Subject: A small camera body for our lenses

Hello,

We sell lenses and batteries to people who are moving up from phones, and we want a camera body to go with them. It should be a small digital body for interchangeable lenses, without mirror or eyepiece, with a 3-inch tilting rear screen and a pop-up flash. We expect to sell 100,000 a year.

Without a lens it may measure 140 x 75 x 45 mm over everything that sticks out, and weigh 400 g with its battery. The screen should look up by 80 degrees and down by 70, in the hand and on a table, and stay where it is left. A 10 N push on its edge at the end of travel must do no harm. Our 16-50 mm zoom, 62 mm across and 65 mm long, should not shade the flash picture.

Our lenses have a 44 mm bayonet with three claws, for gaps of 54, 70 and 64 degrees, and turn by 50 degrees. They need 17.7 mm from mount face to sensor, within 0.05 mm, an image area of 23.6 x 15.6 mm, ten contacts at 18 mm radius, and something to enter their lock slot at 24.5 mm radius. The heaviest weighs 300 g and balances 40 mm ahead of the mount. A twist of 1 N m must not free a locked lens.

Our battery gives 7.2 V and 1260 mAh, and measures 47.1 x 36.4 x 15.7 mm, with a keying groove and a step for a catch. A charge should last two hours. The camera also takes 1/4-20 tripod screws, tightened to 200 N, ISO 518 accessories, microSD cards and a micro-USB plug. One strap end must hold 30 N. No control should need more than 5 N. It is for dry weather.

The camera should cost us 160 dollars to build, with no more than 25 for housing and mechanisms. We assemble in our own plant, and our suppliers cover machining, pressing, forging, die casting in light metals and zinc, plastics and rubber, springs, wire, fasteners, plating, anodising, painting, optics and electronics.

Regards

The designer's answer:

## What the lens, the strap and the battery ask

- **Lens weight:** 0.3 kg x 9.81 x 40 mm = 118 N mm tips the lens off its seat.
- **Twist on a locked lens:** 1000 N mm / 24.5 mm = 41 N on whatever locks it.
- **Energy:** 7.2 V x 1.26 Ah = 9.1 Wh. Two hours allow 4.5 W; I budget 2.5 W.
- **Focus:** 0.05 mm is finer than a chain of moulded parts will hold, so the sensor needs adjusting at assembly.

## Fitting everything into 45 mm of depth

Measured back from the mount face, the throat ends at 9 mm and the shutter fills 10.2 to 13.7 on the lens axis. The sensor's light-sensitive plane is at 17.7, its carrier plate at 19.5 and the main board at 22.3. The rear shell's recess is at 25.9, and the screen housing runs from 31.7 to 37.8. The battery must therefore stand beside this stack, in the grip.

| Choice | Taken | Alternative | Why it loses |
|---|---|---|---|
| Battery | upright in the grip | behind the board | 37.8 + 15.7 = 53.5 mm deep |
| | | flat under the mount | 65.5 + 15.7 = 81 mm high |
| Screen | two parallel axes | one axis | at the top edge it looks only up, at the bottom only down |
| Flash | head on an arm and a link | head on one hinge | the lamp ends 25 mm behind the mount, and the lens shades more |
| Focus | shims under the sensor plate | tolerances alone | the moulded posts would have to hold 0.05 mm |
| Shells | moulded PC-ABS | cast magnesium | needs machining and finishing, against 25 dollars for all mechanics |

## Holding the lens flat, and letting it go

The mount ring is chrome-plated brass, 54 mm across and 2 mm thick, because moulded claws would wear with every lens change. Three spring leaves beneath it pull the lens against its face with an estimated 20 N. Tipping about the ring's edge takes 20 x 27 = 540 N mm, against the 118 needed.

A 2 mm steel pin locks the lens. It stands out by 1.2 mm, so 41 N at its tip gives 41 x 1.2 / 0.785 = 63 MPa. Each of the ring's four screws carries about 10 N sideways. A button beside the mount withdraws the pin.

The sensor is glued to a 0.8 mm steel plate, which two dowels locate. Shims of 0.05 to 0.35 mm, in steps of 0.01, set its three posts.

## A screen that looks both ways and stays put

An arm swings on the body near the bottom edge, and the screen tilts on the arm near the top. Tilting gives 94 degrees up. Swinging gives 90 degrees down, less the 10 degrees of tilt that let the housing's lower edge pass under the base: 80.

Each pivot is a rivet that squeezes two disc springs from 0.66 to 0.53 mm. I estimate 0.09 N m of friction an axis. The screen weighs under 60 g and hangs at most 48 mm from an axis, which takes 0.03 N m.

The stops work only about 3 mm from their axes, so a 10 N push becomes about 90 N on each stop pin. The hinge plates are therefore 420 stainless, hardened to 44 HRC after bending and tapping.

On its way down, the housing's lower edge passes 17 mm from the swing axis, which lies 7.5 mm above the base. It therefore drops 9.5 mm below the base and would strike a table. With 20 degrees of tilt, the most that still leaves 70 down, it passes at 24.4 mm and drops 16.9 mm. A loose stand in the box lifts the base by 20 mm: a steel disc, 80 mm across and 1.5 mm thick, with a stud that screws into the tripod socket. The edge passes over the disc, where 20 - 1.5 = 18.5 mm are free. The stud is only 8 mm thick, because the screen comes within about 5 mm of the socket's axis. The disc reaches 40 - 17.5 = 22.5 mm ahead of the mount face. If the body balances some 20 mm behind that face, camera and 300 g lens together balance (300 x 40 - 330 x 20) / 630 = 9 mm ahead of it, over the disc.

## Getting the flash over a 62 mm lens

The arm swings 72 degrees and the link raises the nose. The lamp goes 20 mm up and 9 mm forward, to 51 mm above the lens axis and level with the mount. Light then passes the zoom at atan((51 - 31) / 65) = 17 degrees below level. A single hinge would give about 10.

## Strap, tripod and battery

Two screws hold each strap lug to the front shell. With 30 N upward, and no help from the top cover, the lug levers on its boss some 1.7 mm beyond the screws and pulls each screw with about 80 N. Over 20 mm² of thread that is 4 MPa.

The tripod socket has an inner flange of 20 x 13 mm. The socket's end is flush with the base, so a hard tripod plate bears on the zinc. A padded one squeezes the base wall against the flange, at no more than 200 N / 185 mm² = 1.1 MPa.

A rib in the bay enters the pack's groove, so the pack goes in one way. A catch holds it with the door open, and a leaf spring pushes it out. A tongue on the main board brings the card to the same door.

## Pieces and how they are made

At 100,000 a year, moulds and progressive dies pay for themselves.

| Pieces | Material | Process | What it asks of the shape |
|---|---|---|---|
| Front shell, base plate, top cover, door, flash head and button, top controls | PC-ABS, painted silver | injection moulding | walls mostly 1.2 mm, draft, slides for cross holes and knurls |
| Rear shell, bezel, flash plate, shoe insert, thumb wheel, lock button | black PC-ABS | injection moulding | the same |
| Door latch, battery catch | acetal | injection moulding | no undercuts |
| Skins, grip, thumb rest, port flap | NBR | compression or transfer moulding | grain cut in the cavity |
| Key mat | silicone | compression moulding | thin webs that spring back |
| Sensor plate, flash arm, hot shoe | 304 stainless | press tools | holes clear of bends |
| Lugs and leaf springs | 301 stainless | press tools | generous bends |
| Stand | 304 stainless | disc pressed, stud turned and riveted to it | rivet flush underneath |
| Hinge plates | 420 stainless | pressed, drilled, tapped, hardened | pivots drilled after bending |
| Lock and stop pins; shoe contact | 304; brass | cold heading | plain round steps |
| Flash frame, tripod socket | zinc | die casting, drilling, tapping | draft |
| Mount ring | brass | turned from tube, milled, plated | round inside corners |
| Gasket, liner, dial caps | foam, PET, PC film | steel-rule die | flat |
| Coil springs, flash link; torsion springs | 304; 301 stainless wire | coiled or bent | seats at both ends |
| Three circuit boards | FR4 | etched, surface mounted | room under screw heads |

Bought complete are the shutter, sensor, filter, display and its glass, lamp, capacitor, lens contacts, battery terminal, speaker, switches and encoders. So are the screws, rivets, disc springs, shims and hinge pins. With the battery, the electrical and optical units weigh about 122 g.

## Building from the mount backwards

1. Contacts, mount spring, ring and lugs go on the front shell.
2. The top cover takes shoe, flash and dial board, and is screwed on. Dials, release and lever follow.
3. Battery catch, lens lock, shutter, capacitor, tripod socket, shimmed sensor and main board go in from behind, then the door.
4. The rear shell, with screen and keys fitted, closes the body. The base plate brings the door latch.
5. Skins, thumb rest, port flap and battery finish it. The stand goes into the box beside it.

## Check against the brief

| Target | Verdict |
|---|---|
| 140 x 75 x 45 mm | met: 124 over the lugs, 65.5, and 40.2 with the lock pin out |
| 400 g | met: 330 g |
| 3-inch screen, up 80 degrees | met: a 3-inch display module, and 94 |
| Screen down 70 degrees | met in the hand: 80; missed on a table by the camera alone, whose screen drops 9.5 to 16.9 mm below the base. The stand would leave 18.5 mm free, but it isn't in the model yet, and with it the camera is 65.5 + 20 = 85.5 mm high, over the 75 allowed. The buyer must say whether a loose stand will do; no answer is in yet. Before release, the stand's footing must be tested with and without the 300 g lens |
| Screen stays put; 10 N at its stops | to be tested |
| No lens shadow | missed at the wide end: the frame reaches 26 degrees down at 16 mm; clear from about 26 mm for far subjects, and 30 mm for one at 1 m. Before release, the lamp must rise at least 16 mm further, to (31 + 65 x 7.8 / 16) / (1 - 65 / 1000) = 67 mm above the lens axis, which clears the frame at 1 m; the top cover can grow by only 75 - 65.5 = 9.5 mm, so the arm must lengthen too |
| 17.7 mm within 0.05 | to be tested; shims correct by 0.15 either way |
| Lens fit, image area, contacts | image area and contacts met: 27 x 19 mm light path, ten pins. Gap angles and turn match, but the fit isn't shown: the ring's gaps are 43.6 mm across, so the buyer must give the diameter and thickness of the lens claws |
| 300 g lens | to be tested, since the spring force is an estimate |
| 1 N m twist | met: 63 MPa in the pin, while 304 yields at about 205 |
| Battery fit | met: 0.2 mm clearance a side |
| Two hours | met at 2.5 W: 3.6 h |
| Tripod, 200 N | met: over 6 mm of 1/4-20 thread, 200 / (3.14 x 6.35 x 6 / 2) = 3.3 MPa, where zinc bears about 200 in shear |
| ISO 518 | not shown: the shoe is 18.7 mm wide inside, with 12.6 between its rails and 2.1 under them, centre contact only; these sizes must be compared with the standard's limits |
| microSD, micro-USB | provided for: card at the battery door, port under a flap; the sockets belong to the main board's circuit, which is not drawn here |
| Strap, 30 N | met: 4 MPa at the screws, against over 20 that PC-ABS takes in shear |
| Controls under 5 N | to be tested; the release needs 3 N |
| Dry weather | met; the body is not sealed against rain |
| Cost | not costed; moulded shells, pressed parts and stock switches serve it. Parts, tools and assembly must be priced against the 160 and 25 dollars before release |

The shells keep some sharp inside corners, which raise stress in a fall and must be rounded before the moulds are cut. The moulds' shut-offs, and any gates beside moving faces, must be settled with the toolmaker. The model doesn't show the loose stand. It still has the lower lamp on its shorter arm, and has no settled shut-offs or gates.

design.py (build123d, millimetres) builds the pieces and their assembly, and ends with product, the parts list, where each made piece names the folder of its shop programs. Its other words: bodies: what moves as one, the first standing still; joins: how the copies of a body hold; joints: a tree, each at 0 in the pose drawn; stops: copies that meet at the end of a range; loops: pins that close a linkage; springs: their two ends; cables: drawn only; order: each copy with the way it comes from, and how far; show: about six seconds of the product at work; limbs: a latch, tab or flap that bends as part of its piece; yearly: how many are made in a year; spec: the ratings, loads, sizes and flows of such a product; aside: pushed off its place meanwhile. Part 1 of 3:

FILE: design.py
"""Mirrorless camera body, lying on its lens mount: x = 0 is its base, y = 0 the end opposite the grip."""
from functools import cache
from math import cos, degrees, radians, sin, sqrt, tan
from random import Random

from build123d import *


def about(middle, width):
    return middle - width / 2, middle + width / 2


def wider(span, by):
    return span[0] - by, span[1] + by


def oblong(u, v, r=0):
    """The corners of a rectangle, each with its radius."""
    return [(u[0], v[0], r), (u[1], v[0], r), (u[1], v[1], r), (u[0], v[1], r)]


def notched(u, v, depth, span, r):
    """A rectangle with a notch in its +u side."""
    a, b, c, d = oblong(u, v, r)
    return [a, b, *oblong((u[1], depth), span, r), c, d]


CUT, KEEP = Mode.SUBTRACT, Mode.INTERSECT
WALL, PLAY, BOND, DRAFT = 1.2, 0.2, 0.1, 0.6
SLOPE = tan(radians(DRAFT))

# Screws
SCREW_D, SCREW_L, PILOT, CLEAR, BOSS, PILOT_DEPTH = 1.7, 5, 1.35, 1.9, 3.6, 4.75
SMALL_D, SMALL_L, KEY_SCREW_L, SMALL_PILOT, SMALL_CLEAR, SMALL_PITCH = 1.4, 3, 4, 1.15, 1.6, 0.3
HEAD_D, HEAD_H, HEAD_SEAT, DEEP_SEAT, COVER_SCREW_L = 3, 0.5, 3.3, 0.8, 5.5

# Body
LENGTH, FRONT, SEAM, BACK, DECK = 117, 4, 17.5, 31.2, 35.8
STRIP, BAND = -3, -53
END_R, CORNER_R, EDGE_R, END_WALL = 20, 6, 1.5, 2.4
SKIN, SKIN_TOP, SEAM_RIB, LEDGE, DECK_Y = 0.8, 28.4, 1, 4, 88.3
GRAIN_H, GRAIN_PITCH = 0.1, (1.5, 1.9)
FLOOR = FRONT + SKIN + WALL
RECESS, RECESS_Y = 25.9, 5.2
CEILING = RECESS - WALL
TAB_X, TAB_L, LEDGE_STEP = -33.8, 7.6, (-51.5, 29.5)
SPEAKER_X, SPEAKER_Z, SPEAKER_W = -21.8, 24.9, 5.2
SPEAKER_SLOTS = [oblong(about(x, 1.3), about(SPEAKER_Z - 0.1, 3.2), 0.5) for x in about(SPEAKER_X, 2.3)]
TONGUE_Z, TONGUE_W = 20.2, 4.2
NEAR_SCREWS, NEAR_SEAT = [(-8, TONGUE_Z), (-42.5, TONGUE_Z)], 1.8
FAR_SCREWS, FAR_SEAT = [(-21, TONGUE_Z), (-42.5, TONGUE_Z)], LENGTH - DEEP_SEAT
NEAR_BOSS, BASE_BOSS = (0, 7.3), (-6, 0)  # longer than their screws
BASE_SCREWS, BASE_SEATS = [(24, TONGUE_Z), (65, TONGUE_Z), (113.2, 28.5)], (-HEAD_H, -HEAD_H, -1.8)
PORT_X, PORT_Z, PORT_R, TETHER, TETHER_D = (-38, -24), (20, 29), 1.5, (-42, 25), 1.6
LUG_T, LUG_Z, LUG_Y = 1.2, about(SEAM, 12.4), (-3.5, 7.2)
LUG_OUTLINE = [(LUG_Y[0], LUG_Z[0], 3), (LUG_Y[1], LUG_Z[0], 1), (LUG_Y[1], LUG_Z[1], 1), (LUG_Y[0], LUG_Z[1], 3)]
STRAP_SLOT = oblong((-1.9, -0.1), about(SEAM, 8), 0.8)
LUG_SCREWS, LUG_BOSS = [(4.6, z) for z in about(SEAM, 5)], (BAND, -47.4)  # into the front shell, which takes the strap's pull
BOTH_LUG_SCREWS = LUG_SCREWS + [(LENGTH - y, z) for y, z in LUG_SCREWS]
LUG_NOTCHES = [about(y, 2 * LUG_Y[1] + 0.5) for y in (0, LENGTH)]

# Lens mount: 44 mm three-claw bayonet with a flange distance of 17.7
AXIS = AX, AY = -30.5, 50.5
RING_D, RING_T, BAYONET_D, FLANGE_DISTANCE = 54, 2, 44, 17.7
CLAW_D, CLAW_Z, CLAW_ANGLES, GAP_D, GAP_R = 41, 0.8, (60, 180, 300), 43.6, 1.5
GAPS = (0, 54), (120, 70), (240, 64)  # middle and width in degrees: unequal, so that a lens enters one way only
TURN_STOP = 77, 84  # degrees: it ends a lens's turn after 50, and bars the wrong way
RING_PITCH_R, RING_SEAT, RING_CHAMFER, INDEX_DEPTH = 24.5, DEEP_SEAT, 0.3, 0.3
RING_SCREWS = [(RING_PITCH_R * cos(radians(a)), RING_PITCH_R * sin(radians(a))) for a in range(45, 360, 90)]
LEAF_T, LEAF_RING, LEAF_R, LEAF_ROOT = 0.5, (45.6, 53.6), (20.5, 21.7), (-6.5, -4)  # three leaves draw the lens in with 20 N
LEAF_START, LEAF_L, LEAF_ANGLE, LEAF_BEND_R = -3, 7, 4, 2.5
THROAT_D, THROAT_Z, GATE, BAFFLE_R, BAFFLE_DEPTH = 41, 9, (19, 27), range(11, 20), 0.3
LOCK = AX, AY - RING_PITCH_R
LOCK_D, LOCK_HOLE, LOCK_TAIL, LOCK_STROKE, LOCK_ARM, LOCK_KEY = 2, 2.1, 1.5, 1.2, 7.5, 6
COLLAR_D, COLLAR_Z, TAIL_HOLE, LOCK_SPARE = 3.6, (9, 9.8), 1.7, 0.3

# Inside
SHUTTER_Z, CHASSIS_Z, BOARD_Z, BOARD_T, SHEET = THROAT_Z + WALL, 19.5, 22.3, 0.8, 0.8
SHIM = 0.2  # chosen for each post to set the flange distance, and kept there by a dab of grease
SENSOR_X, SENSOR_Y, SENSOR_Z, GASKET_T = about(AX, 27), about(AY, 33), 14.4, 1
DOWELS, DOWEL_D, DOWEL_HOLE = [(x, 28.5) for x in (-48.5, -11)], 1.5, 1.55
SHUTTER_SCREWS = [(-20, 26), (-40.5, 16.5)]
CHASSIS_SCREWS = [(-11, 65), (-14, 24), (-48.5, AY)]
BOARD_SCREWS = [(-7, 16), (-47, 14.5), (-7, 71), (-40, 71)]
COVER_SCREWS = [(9.6, 22), (79, 11), (92.5, 22)]
BATTERY_X, BATTERY_Y, BATTERY_Z = (-48.5, -1.4), (74, 110.4), (FLOOR + PLAY, FLOOR + PLAY + 15.7)
TERMINAL_Y, BATTERY_STOPS, LINER_T, CARD_Y = 83, ((73, 75.5), (107.5, 111)), 0.2, 97.2
BAY_KEY = (-20, -8), about(80, 1.4), FLOOR + 1.2  # the pack's groove passes this rib one way round only
CATCH_X, CATCH_Z, CATCH_ROOT, CATCH_T, CATCH_LIP, CATCH_BEND = (-18.7, -3.8), (11, 17.3), -14.1, 0.9, 1.1, 8
CATCH_Y, CATCH_FOOT = (BATTERY_Y[1] + PLAY, LENGTH - END_WALL - PLAY), 1.5
CATCH_SCREW = -17, sum(CATCH_Y) / 2
EJECTOR_T, EJECTOR_Z, EJECTOR_FOOT, EJECTOR_R = 0.25, (FLOOR + PLAY, 13.6), (-3, 2), 1.5
EJECTOR_BEND, EJECTOR_FREE = (8.8, 19), 16  # angle and length as it sits; set free, it lifts the pack by 5 with 4 N
CAPACITOR, CAPACITOR_D, CAPACITOR_X = (10, 13.5), 9, (-37, -12)
TRIPOD_D, TRIPOD_L, TRIPOD_THREAD, TRIPOD_PITCH, TRIPOD_CORE, TRIPOD_DEPTH = 9.6, 11, 6.35, 1.27, 5.1, 6  # 1/4-20 UNC
TRIPOD_SCREWS, WING_Z = [(-6, AY - 7.5), (-6, AY + 7.5)], (SEAM - 0.8, SEAM + 0.8)
WING_X, WING_Y, FLANGE_Z = about(TRIPOD_SCREWS[0][0], 5), about(AY, 20), about(SEAM, 13)
DOOR_PIN, PIN_D, DOOR_PIN_Z, KNUCKLE_Z, DOOR_HEEL = (-2.2, 71.3), 1.5, (5.6, 27.6), (8, 22), 2.87
DOOR_Y, DOOR_Z, DOOR_SPRING_Z, DOOR_RANGE = (73.4, 114.4), (FLOOR, 25.6), (13, 17), (-0.27, 105)
KEEPER_X, KEEPER_Y, KEEPER_Z = (-2.9, -3.8), (106, 110), (22.3, 24)  # the door's hook, which the latch enters
LATCH_Y, LATCH_Z, LATCH_BITE, LATCH_STROKE, KNOB_Z = (102.4, 110), (25.7, 33), 0.9, 1.4, (27.2, 31)
KNOB_Y, LATCH_SPRING_AT = wider(LATCH_Y, -0.8), (-2.1, sum(LATCH_Y) / 2, 28.1)

# Screen and its hinge
SCREEN_X, SCREEN_Y, SCREEN_Z = (-52.7, -0.2), (4, 88), (31.7, 37.8)
WINDOW_X, WINDOW_Y, GLASS_Z = (-48.2, -3.5), (10, 82), 36.7
SCREEN_MID = sum(SCREEN_Y) / 2
SCREEN_SCREWS = [(-44, 34.7), (-8, 34.7)]
SWING, TILT, EAR, HEEL, HOLLOW_D = (-7.5, 29.6), (-49.4, 34.4), 2.1, (3.15, 0.6), 7.4
BEND_R = 1.5 * SHEET
CHEEK_ROOT, BACK_ROOT = RECESS + SHEET + BEND_R, SCREEN_Z[0] + SHEET + BEND_R
RIVET_D, RIVET_HOLE, WASHER_T, CHEEK_Y = 2, 2.1, 0.53, 6.3  # each pair of discs is pressed in 0.13, with 85 N: 0.09 N m an axis
STOP, STOP_D, STOP_HOLE, STOP_HEAD, STOP_TAIL = (TILT[0] + 3, TILT[1] - 2.5), 1.4, 1.5, (2, 1.2), 0.4
SPUR = TILT[0] - 3.1, TILT[1] - 1.8  # the corner of the screen back that meets the stop pin
ARM_Y = CHEEK_Y + SHEET + WASHER_T
ARM_SLOT = wider((CHEEK_Y, ARM_Y + SHEET), 0.3)
BASE_WEB, ARM_WEB, BACK_WEB = (-19, SWING[0] + HEEL[1]), (-47, -20), (-40.5, -2)  # the arm's heel stops square on the base's edge
HINGE_SCREWS = [(x, SCREEN_MID + y) for x in (-9.5, -16) for y in (-28, 28)]
BACK_WINDOW = (-38, -6), about(SCREEN_MID, 66)  # a light screen lets the camera stand with it pulled out
ARM_WINDOW, BACK_LIP = ((-43, -24), about(SCREEN_MID, 60)), ((-50.5, BACK_WEB[0]), about(SCREEN_MID, 73))
BODY_SLOT, SCREEN_SLOT = [(about(x, 3), about(SCREEN_MID, 12)) for x in (-12, -44)]  # for the display's flex
BASE_CHEEK = [(BASE_WEB[1], CHEEK_ROOT), (SWING[0] + 2.9, CHEEK_ROOT, 0.5), (SWING[0] + 2.9, SWING[1] + EAR, 2.5), (-11, SWING[1] + EAR, 2),
              (BASE_WEB[0], SWING[1], 1), (BASE_WEB[0], CHEEK_ROOT)]
ARM_CHEEK = [(SWING[0] - 3, CHEEK_ROOT), (SWING[0] - 1.5, SWING[1] - EAR, 1), (SWING[0] + EAR, SWING[1] - EAR, 2), (SWING[0] + EAR, SWING[1] + HEEL[1], 0.4),
             (SWING[0] + HEEL[0], SWING[1] + HEEL[1]), (SWING[0] + 2.4, SWING[1] + EAR, 1), (STOP[0] + 2.8, SWING[1] + EAR, 1),
             (TILT[0] + 1, TILT[1] + EAR, 1.5), (TILT[0] - EAR, TILT[1] + EAR, 2), (TILT[0] - 1.3, CHEEK_ROOT, 2)]
BACK_CHEEK = [(BACK_WEB[1], BACK_ROOT), (BACK_WEB[1], TILT[1] + EAR, 1), (SPUR[0], TILT[1] + EAR, 3), (*SPUR, 0.4), (STOP[0] - 1.8, SPUR[1], 1), (STOP[0] - 0.9, BACK_ROOT, 1),
              (STOP[0] + 0.4, BACK_ROOT, 1), (STOP[0] + 1.4, SPUR[1], 1), (BACK_WEB[0] - 2, SPUR[1], 1), (BACK_WEB[0] - 1, BACK_ROOT)]

# Top cover
ROOF, HUMP, LOW_ROOF, HUMP_Y = -64.3, -65, -59.5, (35, 37, 66, 70.5)
TAPER_END, TAPER_FRONT, TAPER_BACK, HAIRLINE_Z, HAIRLINE = 0.6, 1.2, 2.2, 14, 0.1
SHOE_X, SHOE_Z, SHOE_T, INSERT_T, INSERT_W = -60.6, (10.7, 28.7), 0.6, 1, 13.2
SHOE_W, SHOE_SLOT, SHOE_GAP = 18.7, 2.1, 12.6  # ISO 518, with the centre contact only
SHOE_CONTACT = (AY, sum(SHOE_Z) / 2)
SHOE_SCREWS = [(AY + y, SHOE_CONTACT[1] + z) for y in (-4.3, 4.3) for z in (-5.5, 5.5)]
CONTACT_D, CONTACT_L, CONTACT_HEAD = 1.6, 5, (3, 0.5)
GRIPPER_T, GRIPPER_W, GRIPPER_LEAF, GRIPPER_ROOT, GRIPPER_R = 0.4, 12.6, (7, 8.5), (3, 4), 2  # two leaves lift a foot against the rails with 7 N
GRIPPER_BENDS = (11.5, 6.5), (-22, 1.6)
SHOE_BED = SHOE_X - SHOE_T - GRIPPER_T - INSERT_T
MICROPHONES, MICROPHONE_H = [(y, 8.3) for y in about(AY, 12)], 1.25

# Flash: an arm and a wire link carry the head 20 up and 9 forward, and raise its nose
FLASH_X, FLASH_Y, FLASH_Z, FLASH_LID, FLASH_PITCH = -60, (13.2, 34), (8, 27.6), ROOF + 1, 34
FLASH_MID, HEAD_Y = sum(FLASH_Y) / 2, wider(FLASH_Y, -2.2)
FLASH_PIN, HEAD_PIN, LINK_FOOT, LINK_BAR = (-58, 11.5), (-60.5, 25.2), (-62.4, 9), (-62.4, 22)
FLASH_PIN_L, HEAD_PIN_L, HEAD_PIN_HOLE, LINK_D, LINK_TOE = 24, 18, 1.44, 1.2, 1.1
FLASH_RANGE = -0.45, 72  # it is pressed past flush, so that the hook always snaps over
LIFT_T, LIFT_Y, LIFT_WEB, LIFT_FOOT, LIFT_EYE = 0.5, wider(HEAD_Y, 0.7), (8.5, 12.5), -0.6, 1.5  # the arm, about its pin
LIFT_ROOT, LIFT_TIP = LIFT_FOOT + 2 * LIFT_T, (HEAD_PIN[1] - FLASH_PIN[1], FLASH_PIN[0] - HEAD_PIN[0])
LIFT_CHEEK = [(LIFT_WEB[1], LIFT_ROOT), (LIFT_TIP[0] + LIFT_EYE, LIFT_ROOT, 1.5), (LIFT_TIP[0] + LIFT_EYE, LIFT_TIP[1] + LIFT_EYE, 1.5), (13.2, LIFT_TIP[1] + LIFT_EYE, 1),
              (0.8, LIFT_EYE, 0.5), (0, 2.9, 0.4), (-LIFT_EYE, 2.9, 0.4), (-LIFT_EYE, -LIFT_EYE, 1.4), (1, -LIFT_EYE, 1.5), (6, LIFT_ROOT, 1), (LIFT_WEB[0], LIFT_ROOT)]
FRAME_X, FRAME_Z, FRAME_SCREWS, WIRE_HOLE, BUSH_D = (-57.2, -56.2), (7, 27.5), [(9.6, 12.5), (37.8, 12.5)], (19, 16), 3.5
FRAME_STOP_Z = 9.1, 15  # windows for the arm's eyes; its tails stop on their front edges
LAMP_Y, LAMP_Z, FLASH_SCREW, PLATE_T, PLATE_Z = wider(HEAD_Y, -1.3), (11.5, 14.6), (FLASH_MID, 18.3), 1, (11, 23.4)
NOSE = [(FLASH_LID, FLASH_Z[0] + PLAY), (FLASH_X, FLASH_Z[0] + PLAY + (FLASH_X - FLASH_LID) * tan(radians(FLASH_PITCH)))]  # upright once it is raised
BUTTON_X, BUTTON_Y, BUTTON_Z, FAIRING_X = (-56.1, -53.2), (10, 40), (29.4, 33), -60.5
HOOK_Y, HOOK_Z, BARB, BUTTON_STROKE = (27.6, 29.6), (16.9, 18.4), 0.7, 1.3
BUTTON_SPRING_Y, BUTTON_SPRING_Z = 26, (6.4, 14.4)

# Controls
TOP_BOARD_X = BAND - BOARD_T
MODE_DIAL, MODE_D, MODE_H = (81, 21.5), 19, 5.8
COMMAND_DIAL, COMMAND_D, COMMAND_H = (104, 23.5), 16, 3
SHAFT_D, SHAFT_FLAT, SHAFT_L, HUB_D, SWITCH_H = 3, 1, 7.4, 5.4, 3.5
DIAL_SEAT, CAP_D, CAP_T = 2.3, 10, 0.2  # a screw under a stuck-on cap holds each dial
CLIP_W, CLIP_Z, CLIP_BARB = 2.4, (1, 2), 0.4  # two clips hold the power lever in its switch
RELEASE, SLEEVE_D, RELEASE_D, RELEASE_STROKE, PLUNGER_D = (95, 12), 9, 5.5, 0.6, 2
LEVER_D, LEVER_Z, RELEASE_RIM = 11.5, (TOP_BOARD_X - LOW_ROOF + PLAY, 8.2), (6.6, 5.9)  # heights over the top board
WHEEL, WHEEL_D, WHEEL_Y = (-44, 31.5), 14.6, (100, 103.5)
PAD, PAD_D, KEY_D, KEY_TOP = (-20.4, 101), 15.6, 5.6, 36.8
KEYS = [(PAD[0] + x, PAD[1] + y) for x in (-12, 12) for y in (-6, 6)]
PAD_KEYS = [(PAD[0] + x, PAD[1] + y) for x, y in ((0, 0), (-5.5, 0), (5.5, 0), (0, -5.5), (0, 5.5))]
KEY_BOARD_Z, KEY_SCREWS = 30.6, [(PAD[0] + x, PAD[1]) for x in (-12.5, 12.5)]
KEY_X, KEY_Y, KEY_FOOT = (-36.3, -4.5), (90.8, 111.2), KEY_BOARD_Z + BOARD_T + 1.85

# Flat pieces
CHASSIS_OUTLINE = notched((-51, -8), (21, 68.3), -TRIPOD_L - 3, about(AY, 22), 1.5)
MAIN_BOARD = notched((-51, -4.2), (8, LENGTH - END_WALL - 0.4), -TRIPOD_L - 3, about(AY, 14), 1)
MAIN_BOARD[6:6] = oblong((-4.2, -2.7), about(CARD_Y, 16.6), 0.6)  # a tongue brings the card up to the door
TOP_BOARD = [(5.6, 41, 1), (13.5, 41, 1), (13.5, 62, 1), (29, 62, 1), *[(z, LENGTH - LUG_Y[1] - 0.3, 1) for z in (29, 5.6)]]
KEY_BOARD = oblong(KEY_X, KEY_Y, 1)
LINER_OUTLINE = oblong((BATTERY_X[0], -6), wider(BATTERY_Y, -0.5), 2)
GASKET_OUTLINE, GATE_OUTLINE = oblong(SENSOR_X, SENSOR_Y, 1), oblong(about(AX, GATE[0]), about(AY, GATE[1]), 0.5)
DOWEL_SLOT = oblong(about(DOWELS[1][0], DOWEL_HOLE + 0.8), about(DOWELS[1][1], DOWEL_HOLE), 0.7)

# Where flexes and wires meet the boards
DISPLAY_PLUG, SENSOR_PLUG, LENS_PLUG, SHUTTER_PLUG = (-12, 37), (-19, AY), (-12, 63.5), (-44.5, 33)
DIAL_PLUG, KEY_PLUG, TOP_PLUG = (-45.5, 55), (-30, 93), (17, 67)
CAPACITOR_PADS, LAMP_PADS, SPEAKER_PADS, SHOE_PADS, PAD_PITCH = (-31, 10.5), (-39.5, 10.5), (-19, 10.5), (-48.5, 44), 3

# Coil springs: wire, outside diameter, fitted length
LOCK_SPRING = 0.35, 3, CHASSIS_Z - COLLAR_Z[1]
BUTTON_SPRING = 0.35, 2.5, BUTTON_SPRING_Z[1] - BUTTON_SPRING_Z[0]
LATCH_SPRING = 0.25, 1.7, DECK - WALL - LATCH_SPRING_AT[2]

# Torsion springs: wire, mean radius, whole turns, pitch, and where each leg leaves the coil (degrees) with its length
FLASH_SPRING = 0.4, 1.1, 16, 0.45, ((-55, 3), (65, 3.3))
DOOR_SPRING = 0.3, 1.05, 9, 0.35, ((-4, 3.8), (6, 2.5))


def raise_sketch(axis, span, sketch, draft=0, mode=Mode.ADD):
    """Extrudes a sketch along x, y or z from span[0] to span[1]; its coordinates are the other two axes."""
    plane = {"x": Plane.YZ.offset(span[0]), "y": Plane.XZ.offset(-span[0]), "z": Plane.XY.offset(span[0])}[axis]
    way = Vector([(span[1] - span[0]) * (a == axis) for a in "xyz"])
    faces = [f if f.normal_at().dot(way) > 0 else -f for f in (plane * sketch).faces()]
    return extrude(faces, way.length, dir=way.normalized(), taper=draft, mode=mode)


def figure(corners):
    """A polygon; a corner's third number is its radius."""
    with BuildSketch() as s:
        with BuildLine():
            Polyline([c[:2] for c in corners], close=True)
        make_face()
        for u, v, r in (c for c in corners if len(c) == 3 and c[2]):
            fillet(s.vertices().sort_by_distance((u, v, 0))[0], r)
    return s.sketch


def prism(axis, span, corners, draft=0, mode=Mode.ADD):
    return raise_sketch(axis, span, figure(corners), draft, mode)

def pad(axis, span, u, v, r=0, draft=0, mode=Mode.ADD):
    return prism(axis, span, oblong(sorted(u), sorted(v), r), draft, mode)


def pegs(axis, span, d, spots=((0, 0),), draft=0, mode=Mode.ADD):
    with BuildSketch() as s:
        with Locations(*spots):
            Circle(d / 2)
    return raise_sketch(axis, span, s.sketch, draft, mode)


def holes(axis, span, d, spots=((0, 0),), draft=0):
    return pegs(axis, span, d, spots, draft, CUT)


def leaf(t, x, span, r, *bends):
    """A strip that lies flat along y over span, and goes on through bends of an angle and a length each."""
    with BuildPart(mode=Mode.PRIVATE) as p:
        pad("z", (0, t), x, span)
        up = Vector(0, 0, 1)
        for angle, length in bends:
            end, way = p.faces().sort_by(Axis.Y)[-1], angle / abs(angle)
            revolve(end, Axis(end.center() + up * way * (r + t / 2), (way, 0, 0)), abs(angle))
            extrude(p.faces().sort_by(Axis.Y)[-1], length)
            up = up.rotate(Axis.X, angle)
    return p.part


def both_ends(a, b):
    """A span at the screen's near end, and its mirror image."""
    return (a, b), (2 * SCREEN_MID - a, 2 * SCREEN_MID - b)

def top_wall(z):
    """The drafted inner face of the front shell's top wall."""
    return BAND + WALL + (BOARD_Z - z) * SLOPE


def section(inset=0, front=FRONT, back=BACK):
    """The body's outline in y and z."""
    z0, z1, far, r = front + inset, back - inset, LENGTH - inset, END_R - inset
    toe, crease = (inset + SEAM - z0, z0), (END_R - sqrt(r**2 - (z1 - SEAM) ** 2), z1)
    with BuildSketch() as s:
        with BuildLine():
            RadiusArc(toe, (inset, SEAM), SEAM - z0)
            RadiusArc((inset, SEAM), crease, r)
            Polyline(crease, (far - (z1 - SEAM) * SLOPE, z1), (far, SEAM), (far - (SEAM - z0) * SLOPE, z0), toe)
        make_face()
        fillet(s.vertices().sort_by(Axis.X)[-3:-1], CORNER_R - inset)
    return s.sketch


def room_section():
    return section(END_WALL, FLOOR - END_WALL, DECK - WALL + END_WALL)


def rear_section(inset=0):
    """The outline behind the seam, with the screen's ledge and the key deck."""
    y, far, top = LEDGE + inset, LENGTH - inset, DECK - inset
    foot = (y, SEAM + sqrt((END_R - inset) ** 2 - (END_R - y) ** 2))
    with BuildSketch() as s:
        with BuildLine():
            RadiusArc((inset, SEAM), foot, END_R - inset)
            Polyline(foot, (y, BACK - inset), (DECK_Y + inset, BACK - inset), (DECK_Y + inset + 0.3, top), (far - (top - SEAM) * SLOPE, top), (far, SEAM), (inset, SEAM))
        make_face()
        fillet(s.vertices().sort_by(Axis.X)[-2], CORNER_R - inset)
    return s.sketch


@cache
def cover_form(inset=0):
    """The top cover's tapered, stepped body."""
    with BuildPart() as p:
        crown = section(inset + TAPER_END, FRONT + TAPER_FRONT - TAPER_END, BACK - TAPER_BACK + TAPER_END)
        loft([Plane.YZ.offset(BAND) * section(inset), Plane.YZ.offset(HUMP - 0.1) * crown], ruled=True)
        a, b, c, d = HUMP_Y
        roof = [(ROOF, -1), (ROOF, a, 2), (HUMP, b, 2), (HUMP, c - inset / 2, 2), (LOW_ROOF, d - inset / 2, 1.5), (LOW_ROOF, LENGTH + 1)]
        prism("z", (0, DECK), [(0, -1), *[(x + inset, *rest) for x, *rest in roof], (0, LENGTH + 1)], mode=KEEP)
    return p.part


def finger_tab(z, depth):
    (x0, x1), ramp = about(TAB_X, 5), 3 * depth
    return [(x0 - ramp, z), (x0, z - depth, 2), (x1, z - depth, 2), (x1 + ramp, z)]


def door_opening():
    """Cuts the battery door's opening and the tripod socket's seat."""
    (y0, y1), (z0, z1), (k0, k1), heel = DOOR_Y, DOOR_Z, wider(KNUCKLE_Z, PLAY), DOOR_PIN[1] - DOOR_HEEL
    prism("x", (1, STRIP - 0.8), [(y0, z0), (y1, z0, 3.5), (y1, z1, 3.5), (y0, z1), (y0, k1), (heel, k1), (heel, k0), (y0, k0)], mode=CUT)
    holes("x", (1, STRIP), TRIPOD_D + PLAY, [(AY, SEAM)])


def lug_notches():
    for y in LUG_NOTCHES:
        pad("z", wider(LUG_Z, 0.1), (BAND - 1, BAND + LUG_T + PLAY), y, draft=DRAFT, mode=CUT)


def make_front_shell():  # moulded black; the throat is masked from the paint
    ring_screws = [(AX + x, AY + y) for x, y in RING_SCREWS]
    bay = wider(BATTERY_Y, PLAY)
    posts = (SHUTTER_Z, SHUTTER_SCREWS), (CHASSIS_Z - SHIM, CHASSIS_SCREWS), (BOARD_Z, BOARD_SCREWS), (WING_Z[0], TRIPOD_SCREWS), (CATCH_Z[0], [CATCH_SCREW])
    with BuildPart() as room:
        raise_sketch("x", (0, BAND), room_section())
        prism("y", (0, LENGTH), [(-WALL, BACK), (-WALL, SEAM), (-WALL - SEAM * SLOPE, 0), (top_wall(0), 0), (top_wall(BACK), BACK)], mode=KEEP)
    with BuildPart() as inner:
        for z, spots in posts[:-1]:
            pegs("z", (FRONT, z), BOSS + 0.4, spots, DRAFT)
        pegs("z", (FRONT, FLOOR + 1), BOSS, ring_screws)
        pegs("z", (FRONT, CHASSIS_Z - 2 * SHIM), 2 * DOWEL_D, DOWELS, DRAFT)
        pegs("z", (CHASSIS_Z - 2 * SHIM, CHASSIS_Z + SHEET), DOWEL_D, DOWELS)
        pegs("z", (CHASSIS_Z + SHEET, BOARD_Z - PLAY), DOWEL_D, DOWELS, 8)
        ribs = [((BAND, -6), (bay[0] - 1.4, bay[0])), ((BAND, FAR_SCREWS[0][0]), (bay[1], bay[1] + 1.4))]
        bosses = [LUG_BOSS] + [about(x, TONGUE_W) for x, _ in NEAR_SCREWS], [LUG_BOSS] + [about(x, TONGUE_W) for x, _ in FAR_SCREWS]
        ribs += [(x, y) for some, y in zip(bosses, (NEAR_BOSS, (bay[1], LENGTH))) for x in some]
        ribs += [(BASE_BOSS, about(y, TONGUE_W)) for y, _ in BASE_SCREWS[:2]]
        ribs += [((BAND, BATTERY_X[0] - PLAY), y) for y in BATTERY_STOPS]
        for x, y in ribs:
            pad("z", (FRONT, BOARD_Z), x, y, draft=DRAFT)
        pad("z", (FRONT, CATCH_Z[0]), (FAR_SCREWS[0][0], CATCH_ROOT), (bay[1], LENGTH), draft=DRAFT)
        pad("z", (FRONT, BAY_KEY[2]), *BAY_KEY[:2], 0.6, DRAFT)
        pad("z", (FRONT, SHUTTER_Z), about(AX, 19), (AY + 17, bay[0] - 1), draft=DRAFT)
        for x in wider(CAPACITOR_X, -5):
            pad("z", (FRONT, CAPACITOR[1] - 2), about(x, 1.6), (0, 15), draft=DRAFT)
        holes("x", CAPACITOR_X, CAPACITOR_D + 0.05, [CAPACITOR])
        add(room.part, mode=KEEP)
    with BuildPart() as p:
        raise_sketch("x", (0, STRIP), section())
        raise_sketch("x", (STRIP, BAND), section(SKIN))
        prism("y", (-1, LENGTH + 1), [(0, SEAM), (-SEAM * SLOPE, 0), (BAND, 0), (BAND, SEAM)], mode=KEEP)
        fillet([e for e in p.faces().sort_by(Axis.X)[-1].edges() if e.center().Z < SEAM - 1], EDGE_R)
        add(room.part, mode=CUT)
        crest = CEILING - PLAY
        prism("y", wider((0, LENGTH), -LUG_Y[1] - 0.3), [(BAND, SEAM), (top_wall(SEAM), SEAM), (top_wall(crest), crest), (BAND, crest)])
        for y in about(AY, 24), about(WIRE_HOLE[0], 5):  # ways for flexes and wires
            pad("x", (BAND, BAND + 2), y, (BOARD_Z - 0.5, BACK), 1, mode=CUT)
        add(inner.part)
        # mount boss and throat
        pegs("z", (FRONT, RING_T + LEAF_T), RING_D + 0.6, [AXIS], 3)
        with BuildSketch(Plane.XY.offset(FRONT)):
            with Locations(AXIS):
                Circle(RING_D / 2 + 0.3)
            split(bisect_by=Plane.YZ.offset(BAND))
        extrude(amount=SKIN)
        pegs("z", (FLOOR, SHUTTER_Z), THROAT_D + 2 * WALL, [AXIS], 2)
        holes("z", (0, FRONT), BAYONET_D + 1, [AXIS], 2)
        holes("z", (FRONT, THROAT_Z), THROAT_D, [AXIS], 2)
        lens_axis = Axis((AX, AY, 0), (0, 0, 1))
        stop = [(THROAT_D / 2 + 0.1, FRONT), (THROAT_D / 2 + 0.2, RING_T + LEAF_T), (RING_PITCH_R - 1, RING_T + LEAF_T), (RING_PITCH_R - 1, FRONT)]
        revolve(Pos(*AXIS) * Rot(90, 0, 0) * figure(stop).rotate(Axis.Y, TURN_STOP[0]), lens_axis, TURN_STOP[1] - TURN_STOP[0])
        with BuildSketch(Plane.XZ.offset(-AY)):  # grooves against stray light
            with Locations(*[(AX + r, THROAT_Z) for r in BAFFLE_R]):
                RegularPolygon(BAFFLE_DEPTH, 4)
        revolve(axis=lens_axis, mode=CUT)
        pad("z", (THROAT_Z, SHUTTER_Z), about(AX, GATE[0] + 1), about(AY, GATE[1] + 1), 1, mode=CUT)
        pad("z", (THROAT_Z, SHUTTER_Z), about(AX + 18.5, 1.6), about(AY, 6), mode=CUT)
        holes("z", (0, FLOOR), LOCK_D + 0.3, [LOCK])
        holes("z", (0, FLOOR), LOCK_KEY + 2 * PLAY, [(AX, LOCK[1] - LOCK_ARM)])
        pad("z", (FLOOR - 0.3, KNUCKLE_Z[0] - PLAY), (-1, DOOR_PIN[0] - BOSS / 2), about(DOOR_PIN[1], BOSS), draft=DRAFT)
        door_opening()
        pad("z", (FLOOR - 0.3, CATCH_Z[0] - 0.8), (-WALL - PLAY, STRIP), (bay[1] + PLAY, DOOR_Y[1] + 0.6), draft=DRAFT)  # the door's seat
        for y in LUG_NOTCHES:
            pad("x", (BAND, BAND + LUG_T), y, (LUG_Z[0] - 0.1, BACK), mode=CUT)
        holes("x", LUG_BOSS, PILOT, BOTH_LUG_SCREWS)
        holes("z", (DOOR_PIN_Z[0], SEAM), PIN_D + 0.1, [DOOR_PIN])
        for z, spots in posts:
            holes("z", (z, z - PILOT_DEPTH), PILOT, spots, DRAFT)
        holes("z", (RING_T, FLOOR + 0.1), PILOT, ring_screws, DRAFT)
        holes("y", NEAR_BOSS, PILOT, NEAR_SCREWS)
        holes("y", (LENGTH, bay[1]), PILOT, FAR_SCREWS)
        holes("x", BASE_BOSS, PILOT, BASE_SCREWS[:2])
        holes("x", (BAND, BAND + 2), CLEAR, COVER_SCREWS)
    return p.part


def make_rear_shell():
    inside = (BAND + WALL, STRIP - WALL)
    with BuildPart() as room:
        pad("z", (SEAM, CEILING), (BAND, 0), (0, LENGTH))
        pad("z", (CEILING, DECK), inside, (DECK_Y + 1.4, LENGTH), draft=DRAFT)
        raise_sketch("x", (0, BAND), room_section(), mode=KEEP)
        pad("z", (DECK, CEILING + 1), (-8.6, 0), (KEY_Y[1] + PLAY, LENGTH), draft=DRAFT, mode=CUT)
        holes("z", (DECK, KEY_BOARD_Z + BOARD_T), BOSS, KEY_SCREWS)
        for x in about(WHEEL[0], 9.1 + WALL):  # these ribs brace the wheel's encoder against the thumb
            pad("z", (DECK, WHEEL[1] - 1), about(x, WALL), about(WHEEL_Y[1] + 0.4 + SWITCH_H / 2, SWITCH_H), draft=DRAFT, mode=CUT)
    with BuildPart() as p:
        raise_sketch("x", (STRIP, BAND), rear_section())
        lean = (DECK - SEAM) * SLOPE
        prism("y", (-1, LENGTH + 1), [(STRIP, SEAM), (STRIP - lean, DECK), (BAND + lean, DECK), (BAND, SEAM)], mode=KEEP)
        raise_sketch("x", (0, BAND), side_skin_section(), mode=CUT)
        add(room.part, mode=CUT)
        pad("z", (BACK, RECESS), wider(inside, 0.05), (RECESS_Y, DECK_Y), draft=DRAFT, mode=CUT)
        holes("y", (LEDGE + 0.5, DECK_Y - 0.1), HOLLOW_D, [TILT])  # the screen's top edge turns in this hollow
        holes("y", (LEDGE + 0.5, LEDGE - 0.1), HOLLOW_D, [TILT], 47)
        prism("z", (LEDGE_STEP[1], BACK), [(BAND, LEDGE), (LEDGE_STEP[0] + 0.5, LEDGE), (LEDGE_STEP[0], LEDGE + 0.3), (BAND, LEDGE + 0.3)], mode=CUT)
        prism("y", (0, RECESS_Y + 1), finger_tab(BACK, 0.9), mode=CUT)
        for slot in SPEAKER_SLOTS:
            prism("y", (0, LEDGE), slot, mode=CUT)
        lug_notches()
        holes("z", (DECK, DECK - WALL), KEY_D + 2 * PLAY, KEYS)
        holes("z", (DECK, DECK - WALL), PAD_D + 2 * PLAY, [PAD])
        pad("z", (DECK, DECK - WALL), about(WHEEL[0], 13.8), wider(WHEEL_Y, 0.3), 0.3, mode=CUT)
        holes("z", (KEY_BOARD_Z, DECK - 0.7), SMALL_PILOT, KEY_SCREWS, DRAFT)
        pad("z", (CEILING, RECESS), *BODY_SLOT, 1, mode=CUT)
        holes("z", (CEILING, RECESS), SMALL_CLEAR, HINGE_SCREWS)
        pad("z", (CEILING, DOOR_Z[1]), about(STRIP, 4), (CARD_Y - 7.2, KEEPER_Y[1] + 0.4), draft=DRAFT, mode=CUT)  # room for the card and the door's hook
        holes("x", (STRIP, STRIP - 4.5), PILOT, BASE_SCREWS[2:])
        pad("y", (LENGTH, LENGTH - 3), PORT_X, PORT_Z, PORT_R, mode=CUT)
        holes("y", (LENGTH, LENGTH - 3), TETHER_D, [TETHER])
        for end, seat, inward, spots in (0, NEAR_SEAT, 3.5, NEAR_SCREWS), (LENGTH, FAR_SEAT, -3.5, FAR_SCREWS):
            holes("y", (end, seat), HEAD_SEAT, spots)
            holes("y", (end, end + inward), CLEAR, spots)
    return p.part


def make_base_plate():
    with BuildPart() as p:
        raise_sketch("x", (0, STRIP), rear_section())
        fillet([e for e in p.faces().sort_by(Axis.X)[-1].edges() if e.center().Z > SEAM + 1], EDGE_R)
        raise_sketch("x", (-WALL, STRIP), rear_section(WALL), mode=CUT)
        pad("x", (-WALL, STRIP), (KEY_Y[1] - 1, LENGTH - 1), about(BASE_SCREWS[2][1], HEAD_SEAT + 2))
        # a fork for the door's pin, which the rear shell closes, and the latch's window
        pad("x", (-WALL, STRIP), about(DOOR_PIN[1], PIN_D + 0.1 + 2 * WALL), (KNUCKLE_Z[1], DOOR_PIN_Z[1] + WALL))
        pad("x", (DOOR_PIN[0] + 0.8, STRIP), about(DOOR_PIN[1], PIN_D + 0.1), (KNUCKLE_Z[1], DOOR_PIN_Z[1] + PLAY), mode=CUT)
        pad("x", (0, -WALL), wider(KNOB_Y, PLAY), (KNOB_Z[0], KNOB_Z[1] + LATCH_STROKE), 0.5, mode=CUT)
        door_opening()
        for seat, at in zip(BASE_SEATS, BASE_SCREWS):
            holes("x", (0, seat), HEAD_SEAT, [at])
        holes("x", (0, STRIP), CLEAR, BASE_SCREWS)
    return p.part


def side_skin_section():
    with BuildSketch() as s:
        add(section())
        add(section(SKIN), mode=CUT)
        add(figure([(-1, SEAM + SEAM_RIB), (LEDGE, SEAM + SEAM_RIB), (LEDGE, BACK), (-1, BACK)]), mode=KEEP)
    return s.sketch


def grain(r, start, rows):
    """Leather grain on a round end, in rows from start mm behind the seam; on the other faces it is a texture of the mould"""
    with BuildPart(mode=Mode.PRIVATE) as pebble:
        prism("z", (-GRAIN_H, GRAIN_H), [(0.45, 0), (0, 0.8), (-0.45, 0), (0, -0.8)])
    stray, (dx, ds) = Random(1).uniform, GRAIN_PITCH
    spots = [(BAND + 1 + dx * (i + k % 2 / 2) + stray(-0.25, 0.25), start + ds * k + stray(-0.3, 0.3)) for i in range(32) for k in range(rows)]
    add([Pos(x, r, SEAM) * Rot(90 - degrees(s / r), 0, 0) * Pos(0, 0, r) * pebble.part for x, s in spots])


def make_side_skin():
    with BuildPart() as p:
        raise_sketch("x", (STRIP - 0.1, BAND + 0.1), side_skin_section())
        split(bisect_by=Plane.XY.offset(SKIN_TOP), keep=Keep.BOTTOM)
        grain(END_R, SEAM_RIB + 1.4, 5)
        pad("y", (0, LEDGE), about(SPEAKER_X, SPEAKER_W), about(SPEAKER_Z, SPEAKER_W), 1.2, mode=CUT)
        lug_notches()
    return p.part


def front_wrap(y):
    """The rubber sheet round the front shell between two values of y."""
    raise_sketch("x", (STRIP - 0.1, BAND + 0.1), section())
    raise_sketch("x", (0, BAND), section(SKIN), mode=CUT)
    pad("z", (0, SEAM - 0.1), (BAND, 0), y, mode=KEEP)
    holes("z", (0, FLOOR), RING_D + 1, [AXIS])


def make_front_skin():
    with BuildPart() as p:
        front_wrap((-1, AY - 10))
        grain(SEAM - FRONT, -16.5, 9)
        lug_notches()
        holes("z", (0, FLOOR), LOCK_KEY + 2 * PLAY, [(AX, LOCK[1] - LOCK_ARM)])
    return p.part


def make_grip():
    with BuildPart() as p:
        pad("z", (FRONT, 1), (-47, -6), (95, 110), 6, draft=35)
        fillet(p.faces().sort_by(Axis.Z)[0].edges(), 3)
        front_wrap((AY + 10, LENGTH + 1))
        lug_notches()
    return p.part


def make_port_flap():
    with BuildPart() as p:
        pad("y", (LENGTH + 0.4, LENGTH - 1.8), wider(PORT_X, PLAY), wider(PORT_Z, PLAY), PORT_R + PLAY)
        pad("y", (LENGTH - 0.8, LENGTH - 2), wider(PORT_X, -1), wider(PORT_Z, -1), 0.6, mode=CUT)
        pad("y", (LENGTH, LENGTH + 1.2), wider(PORT_X, -4), (PORT_Z[1] - 1.5, PORT_Z[1] - 0.3), 0.5)
        # it hinges on a strap, whose barbed stud is pulled through the rear shell
        pad("y", (LENGTH, LENGTH + 0.7), (TETHER[0] - 2, PORT_X[0] + 2), about(TETHER[1], 4), 1.5)
        pegs("y", (LENGTH, LENGTH - END_WALL - 0.1), TETHER_D, [TETHER])
        pegs("y", (LENGTH - END_WALL - 0.1, LENGTH - END_WALL - 2.5), TETHER_D + 1, [TETHER], 18)
    return p.part


def make_thumb_rest():
    with BuildPart() as p:
        pad("z", (DECK, DECK + 3.2), about(WHEEL[0], 14), (104.2, 111), 3, draft=15)
        fillet(p.faces().sort_by(Axis.Z)[-1].edges(), 2.4)
        pad("z", (DECK, DECK + 0.8), about(WHEEL[0], 14.6), (91, 111.2), 2.5)
        pegs("z", (DECK + 0.8, DECK + 1.2), 1.5, [(WHEEL[0] + x, y) for x in (-3, 0, 3) for y in (93, 95.5, 98)], 20)
        pad("z", (DECK, DECK + 1), about(WHEEL[0], 12.3), wider(WHEEL_Y, 0.3), 0.3, mode=CUT)
    return p.part

def make_key_mat():
    foot, top = KEY_BOARD_Z + BOARD_T, DECK - WALL
    with BuildPart() as p:
        pegs("z", (top, KEY_TOP), KEY_D, KEYS)
        pegs("z", (top, KEY_TOP), PAD_D, [PAD])
        holes("z", (top, KEY_TOP), KEY_D + 2, [PAD])
        pegs("z", (top, KEY_TOP), KEY_D, [PAD])
        fillet(p.edges().group_by(Axis.Z)[-1], 0.5)
        with Locations((*PAD, top)):
            for angle in (45, -45):
                Box(PAD_D + 1, 1, 6, rotation=(0, 0, angle), mode=CUT)
        prism("z", (foot, top), KEY_BOARD)
        holes("z", (foot, top - 0.55), KEY_D + 1, KEYS)  # webs that spring back
        holes("z", (foot, top - 0.55), PAD_D + 1, [PAD])
        pegs("z", (top, KEY_FOOT), 2, KEYS + PAD_KEYS)
        holes("z", (foot, top), BOSS + PLAY, KEY_SCREWS)
    return p.part

def make_top_cover():
    shoe_y = about(AY, SHOE_W + 2 * SHOE_T + PLAY)
    bosses = (BAND, COVER_SCREWS[:1]), (TOP_BOARD_X, COVER_SCREWS[1:]), (FRAME_X[0], FRAME_SCREWS)
    with BuildPart() as room:
        add(cover_form(WALL))
        pad("x", (HUMP, SHOE_X + WALL), wider(shoe_y, WALL + 0.1), (SHOE_Z[0] - WALL - PLAY, DECK), draft=DRAFT, mode=CUT)
        for x, spots in *bosses, (SHOE_X + 5.6, SHOE_SCREWS):
            holes("x", (HUMP, x), BOSS + PLAY, spots, DRAFT)
        for y, z in MICROPHONES:
            pad("x", (HUMP, TOP_BOARD_X - MICROPHONE_H - 0.1), about(y, 3.4), (FRONT, z + 1.7), draft=DRAFT, mode=CUT)
        pad("x", (HUMP, BAND), about(BUTTON_SPRING_Y, 3), (FRONT, BUTTON_SPRING_Z[0] + 0.1), draft=DRAFT, mode=CUT)
    with BuildPart() as hairline:  # a fine seam across the end
        pad("x", (BAND, ROOF + 0.7), (0, LEDGE), about(HAIRLINE_Z, 2 * HAIRLINE))
        add(cover_form(HAIRLINE), mode=CUT)
    with BuildPart() as fairing:
        prism("y", (BUTTON_Y[0], BUTTON_Y[1] + 4), [(BAND, 28), (BAND, BUTTON_Z[1]), (FAIRING_X, BUTTON_Z[1], 4), (FAIRING_X, 28)])
        fillet([e for e in fairing.edges().filter_by(Plane.XZ) if e.center().Z > 28.1 and e.center().X < BAND - 0.1], 0.8)
    with BuildPart() as p:
        add(cover_form())
        roof = [e for f in p.faces() if f.normal_at().X < -0.5 for e in f.edges()]
        fillet([e for e in roof if roof.count(e) == 1], 0.7)
        add(fairing.part)
        add([room.part, hairline.part], mode=CUT)
        pad("x", (HUMP - 1, SHOE_X), wider(shoe_y, 0.1), (SHOE_Z[0] - PLAY, DECK), draft=DRAFT, mode=CUT)
        pad("x", (HUMP, ROOF + WALL + 0.1), wider(FLASH_Y, PLAY), (FLASH_Z[0] - 0.4, FLASH_Z[1] + 0.3), 0.3, mode=CUT)
        pad("x", (BAND, BUTTON_X[0] - PLAY), wider(BUTTON_Y, PLAY), (28, DECK), draft=DRAFT, mode=CUT)
        holes("x", (HUMP, LOW_ROOF + WALL), HUB_D + 3 * PLAY, [MODE_DIAL, COMMAND_DIAL])
        holes("x", (HUMP, LOW_ROOF + WALL), SLEEVE_D + 4 * PLAY, [RELEASE])
        holes("x", (HUMP, BAND), 1.2, MICROPHONES, -DRAFT)
        for (x, spots), depth in zip(bosses, (4.8, 4.1, 4.6)):
            holes("x", (x, x - depth), PILOT, spots, DRAFT)
        holes("x", (SHOE_X, SHOE_X + 4.6), PILOT, SHOE_SCREWS, DRAFT)
        holes("x", (SHOE_X, BAND), 6, [SHOE_CONTACT])
    return p.part


def make_strap_lug():
    with BuildPart() as p:
        prism("z", (0, LUG_T), LUG_OUTLINE)
        prism("z", (0, LUG_T), STRAP_SLOT, mode=CUT)
        holes("z", (0, LUG_T), CLEAR, LUG_SCREWS)
    return p.part


def make_hot_shoe():
    x, y = (SHOE_BED - SHOE_SLOT, SHOE_X - SHOE_T), about(AY, SHOE_W)
    with BuildPart() as p:
        pad("z", SHOE_Z, wider(x, SHOE_T), wider(y, SHOE_T), 2 * SHOE_T)
        pad("z", SHOE_Z, x, y, SHOE_T, mode=CUT)
        pad("z", SHOE_Z, about(x[0], 2), about(AY, SHOE_GAP), mode=CUT)
        holes("x", (SHOE_X, x[1]), CLEAR, SHOE_SCREWS)
        holes("x", (SHOE_X, x[1]), BOSS, [SHOE_CONTACT])
    return p.part


def make_shoe_spring():  # its y runs from the shoe's mouth inward
    with BuildPart() as p:
        pad("z", (0, GRIPPER_T), about(0, GRIPPER_W), (0, SHOE_Z[1] - SHOE_Z[0]))
        pad("z", (0, GRIPPER_T), about(0, 2 * GRIPPER_LEAF[1]), (0, GRIPPER_ROOT[0]))
        for side in 1, -1:
            add(leaf(GRIPPER_T, [side * x for x in GRIPPER_LEAF], GRIPPER_ROOT, GRIPPER_R, *GRIPPER_BENDS))
        for d, spots in (CLEAR, SHOE_SCREWS), (BOSS, [SHOE_CONTACT]):
            holes("z", (0, GRIPPER_T), d, [(y - AY, SHOE_Z[1] - z) for y, z in spots])
    return p.part


def make_shoe_insert():
    foot, top = SHOE_BED + INSERT_T, SHOE_BED
    with BuildPart() as p:
        pad("x", (foot, top), about(AY, INSERT_W), SHOE_Z, 0.5)
        for d, seat, spots in (CLEAR, HEAD_SEAT, SHOE_SCREWS), (CONTACT_D + BOND, CONTACT_HEAD[0] + 0.1, [SHOE_CONTACT]):
            holes("x", (top, foot), d, spots)
            holes("x", (top, top + HEAD_H), seat, spots)
    return p.part


def make_shoe_contact():
    with BuildPart() as p:
        pegs("z", (0, CONTACT_HEAD[1]), CONTACT_HEAD[0])
        pegs("z", (0, -CONTACT_L), CONTACT_D)
    return p.part


def frame_casting():
    y0, y1 = wider(FLASH_Y, PLAY)
    with BuildPart() as p:
        pad("x", FRAME_X, (y0 - WALL, y1 + WALL), FRAME_Z)
        pad("x", FRAME_X, wider([y for y, _ in FRAME_SCREWS], 2.2), about(FRAME_SCREWS[0][1], 4.4), 2)
        for y in (y0 - WALL, y0), (y1, y1 + WALL):
            pad("x", (FRAME_X[0], ROOF + WALL + 0.1), y, FRAME_Z, draft=1.5)
        for y, edge, way in zip((y0, y1), wider(LIFT_Y, 0.1), (1, -1)):
            pad("x", (FRAME_X[0], FLASH_PIN[0] - 1.7), (y - way, edge), about(FLASH_PIN[1], 3.6), draft=1.5)
            pad("x", FRAME_X, (edge, edge + 1.5 * way), FRAME_STOP_Z, mode=CUT)
        pad("x", (LINK_FOOT[0] + LINK_D / 2 + 0.05, ROOF), (0, AY), about(LINK_FOOT[1], LINK_D + 0.1), mode=CUT)  # the cover's roof closes these notches
        pad("x", FRAME_X, wider(HOOK_Y, PLAY), (HOOK_Z[0] - BUTTON_STROKE, HOOK_Z[1]), mode=CUT)
        holes("x", FRAME_X, BUSH_D - 2 * PLAY, [WIRE_HOLE])
    return p.part


def make_flash_frame():
    with BuildPart() as p:
        add(frame_casting())
        holes("y", (0, AY), PIN_D + 0.05, [FLASH_PIN])
        holes("x", FRAME_X, CLEAR, FRAME_SCREWS)
    return p.part


def make_flash_head():
    (tip, heel), inside, low = FLASH_Z, wider(HEAD_Y, -WALL), FLASH_X + PLATE_T
    with BuildPart() as room:
        pad("x", (low, FLASH_LID), inside, (LAMP_Z[0] - 0.1, heel - 1), draft=DRAFT)
        pad("x", (low, FLASH_LID), wider(LAMP_Y, -0.7), (tip - 1, LAMP_Z[1]), draft=DRAFT)
        pad("x", (low, HEAD_PIN[0] - 1), wider(inside, -0.1), (HEAD_PIN[1], heel + 1))
        holes("x", (FLASH_LID, FLASH_X), BOSS, [FLASH_SCREW], DRAFT)
        pad("x", (FLASH_LID, FLASH_X), about(FLASH_MID, 1), (LAMP_Z[1] + 0.1, FLASH_SCREW[1]), draft=DRAFT, mode=CUT)
        pad("x", (FLASH_LID, HEAD_PIN[0] - 0.9), about(FLASH_MID - 2, 1), (PLATE_Z[1], heel), draft=DRAFT, mode=CUT)  # keeps the spring off the leads
    with BuildPart() as p:
        pad("x", (FLASH_LID, low), HEAD_Y, (NOSE[0][1], heel), draft=DRAFT)
        prism("y", FLASH_Y, [*NOSE, (FLASH_X, PLATE_Z[1] + 0.1), (low, PLATE_Z[1] + 0.1), (low, tip), (FLASH_LID, tip)], mode=CUT)
        chamfer(p.edges().filter_by(Axis.Y).group_by(Axis.X)[-1].sort_by(Axis.Z)[-1], 1)
        add(room.part, mode=CUT)
        pad("x", (low, LINK_BAR[0] - LINK_D / 2 - 0.05), FLASH_Y, about(LINK_BAR[1], LINK_D + 0.1), mode=CUT)
        pad("x", (FLASH_LID, ROOF), FLASH_Y, FLASH_Z, 0.3)
        holes("x", (FLASH_X, FLASH_LID), SMALL_PILOT, [FLASH_SCREW])
        holes("y", HEAD_Y, HEAD_PIN_HOLE, [HEAD_PIN])
    return p.part


def make_flash_plate():
    x, sides = (FLASH_X + PLATE_T, FLASH_X), wider(HEAD_Y, -0.1)
    with BuildPart() as p:
        pad("x", x, sides, PLATE_Z, 0.5)
        for y in wider(sides, -0.7):  # these tabs close the link's notches
            pad("x", (FLASH_X, LINK_BAR[0] + LINK_D / 2 + 0.05), about(y, 1.4), about(LINK_BAR[1], LINK_D - 0.1))
        pad("x", x, wider(HOOK_Y, 0.3), (HOOK_Z[0] - BUTTON_STROKE - 0.3, HOOK_Z[1] + 0.1), mode=CUT)
        holes("x", x, SMALL_CLEAR, [FLASH_SCREW])
        holes("x", (x[0], x[0] - HEAD_H), HEAD_SEAT, [FLASH_SCREW])
    return p.part


def make_flash_arm():
    with BuildPart() as p:
        channel(LIFT_FOOT, LIFT_Y, LIFT_WEB, LIFT_CHEEK, LIFT_T, LIFT_T)
        holes("y", FLASH_Y, PIN_D + 0.1, [(0, 0), LIFT_TIP])
    return p.part


def link_corners():
    (x, foot), (a, b), (start, end) = LINK_FOOT, wider(HEAD_Y, LINK_D), wider(HEAD_Y, 2 * LINK_D + LINK_TOE)
    return [(x, start, foot), (x, a, foot), (x, a, LINK_BAR[1]), (x, b, LINK_BAR[1]), (x, b, foot), (x, end, foot)]


def make_flash_link():
    with BuildPart() as p:
        with BuildLine():
            FilletPolyline(link_corners(), radius=LINK_D)
        with BuildSketch(Plane(link_corners()[0], z_dir=(0, 1, 0))):
            Circle(LINK_D / 2)
        sweep()
    return p.part


def make_flash_button():
    (x0, x1), (z0, z1) = BUTTON_X, HOOK_Z
    with BuildPart() as p:
        pad("x", BUTTON_X, BUTTON_Y, BUTTON_Z, 0.7)
        # stem, spring pocket and hook
        pad("x", BUTTON_X, (BUTTON_SPRING_Y - 3, HOOK_Y[1] + 2.5), (8.5, BUTTON_Z[0] + 1), 0.5)
        pad("x", BUTTON_X, (BUTTON_SPRING_Y - 1, HOOK_Y[1] + 0.5), (z1, BUTTON_Z[0]), 0.5, mode=CUT)
        pad("x", BUTTON_X, about(BUTTON_SPRING_Y, 2.8), BUTTON_SPRING_Z, mode=CUT)
        prism("y", HOOK_Y, [(x0, z0), (FLASH_X - 2.5, z0), (FLASH_X - 2.5, z0 + 0.5), (FLASH_X - 0.3, z1 + BARB), (FLASH_X, z1 + BARB), (FLASH_X, z1), (x0, z1)])
    return p.part
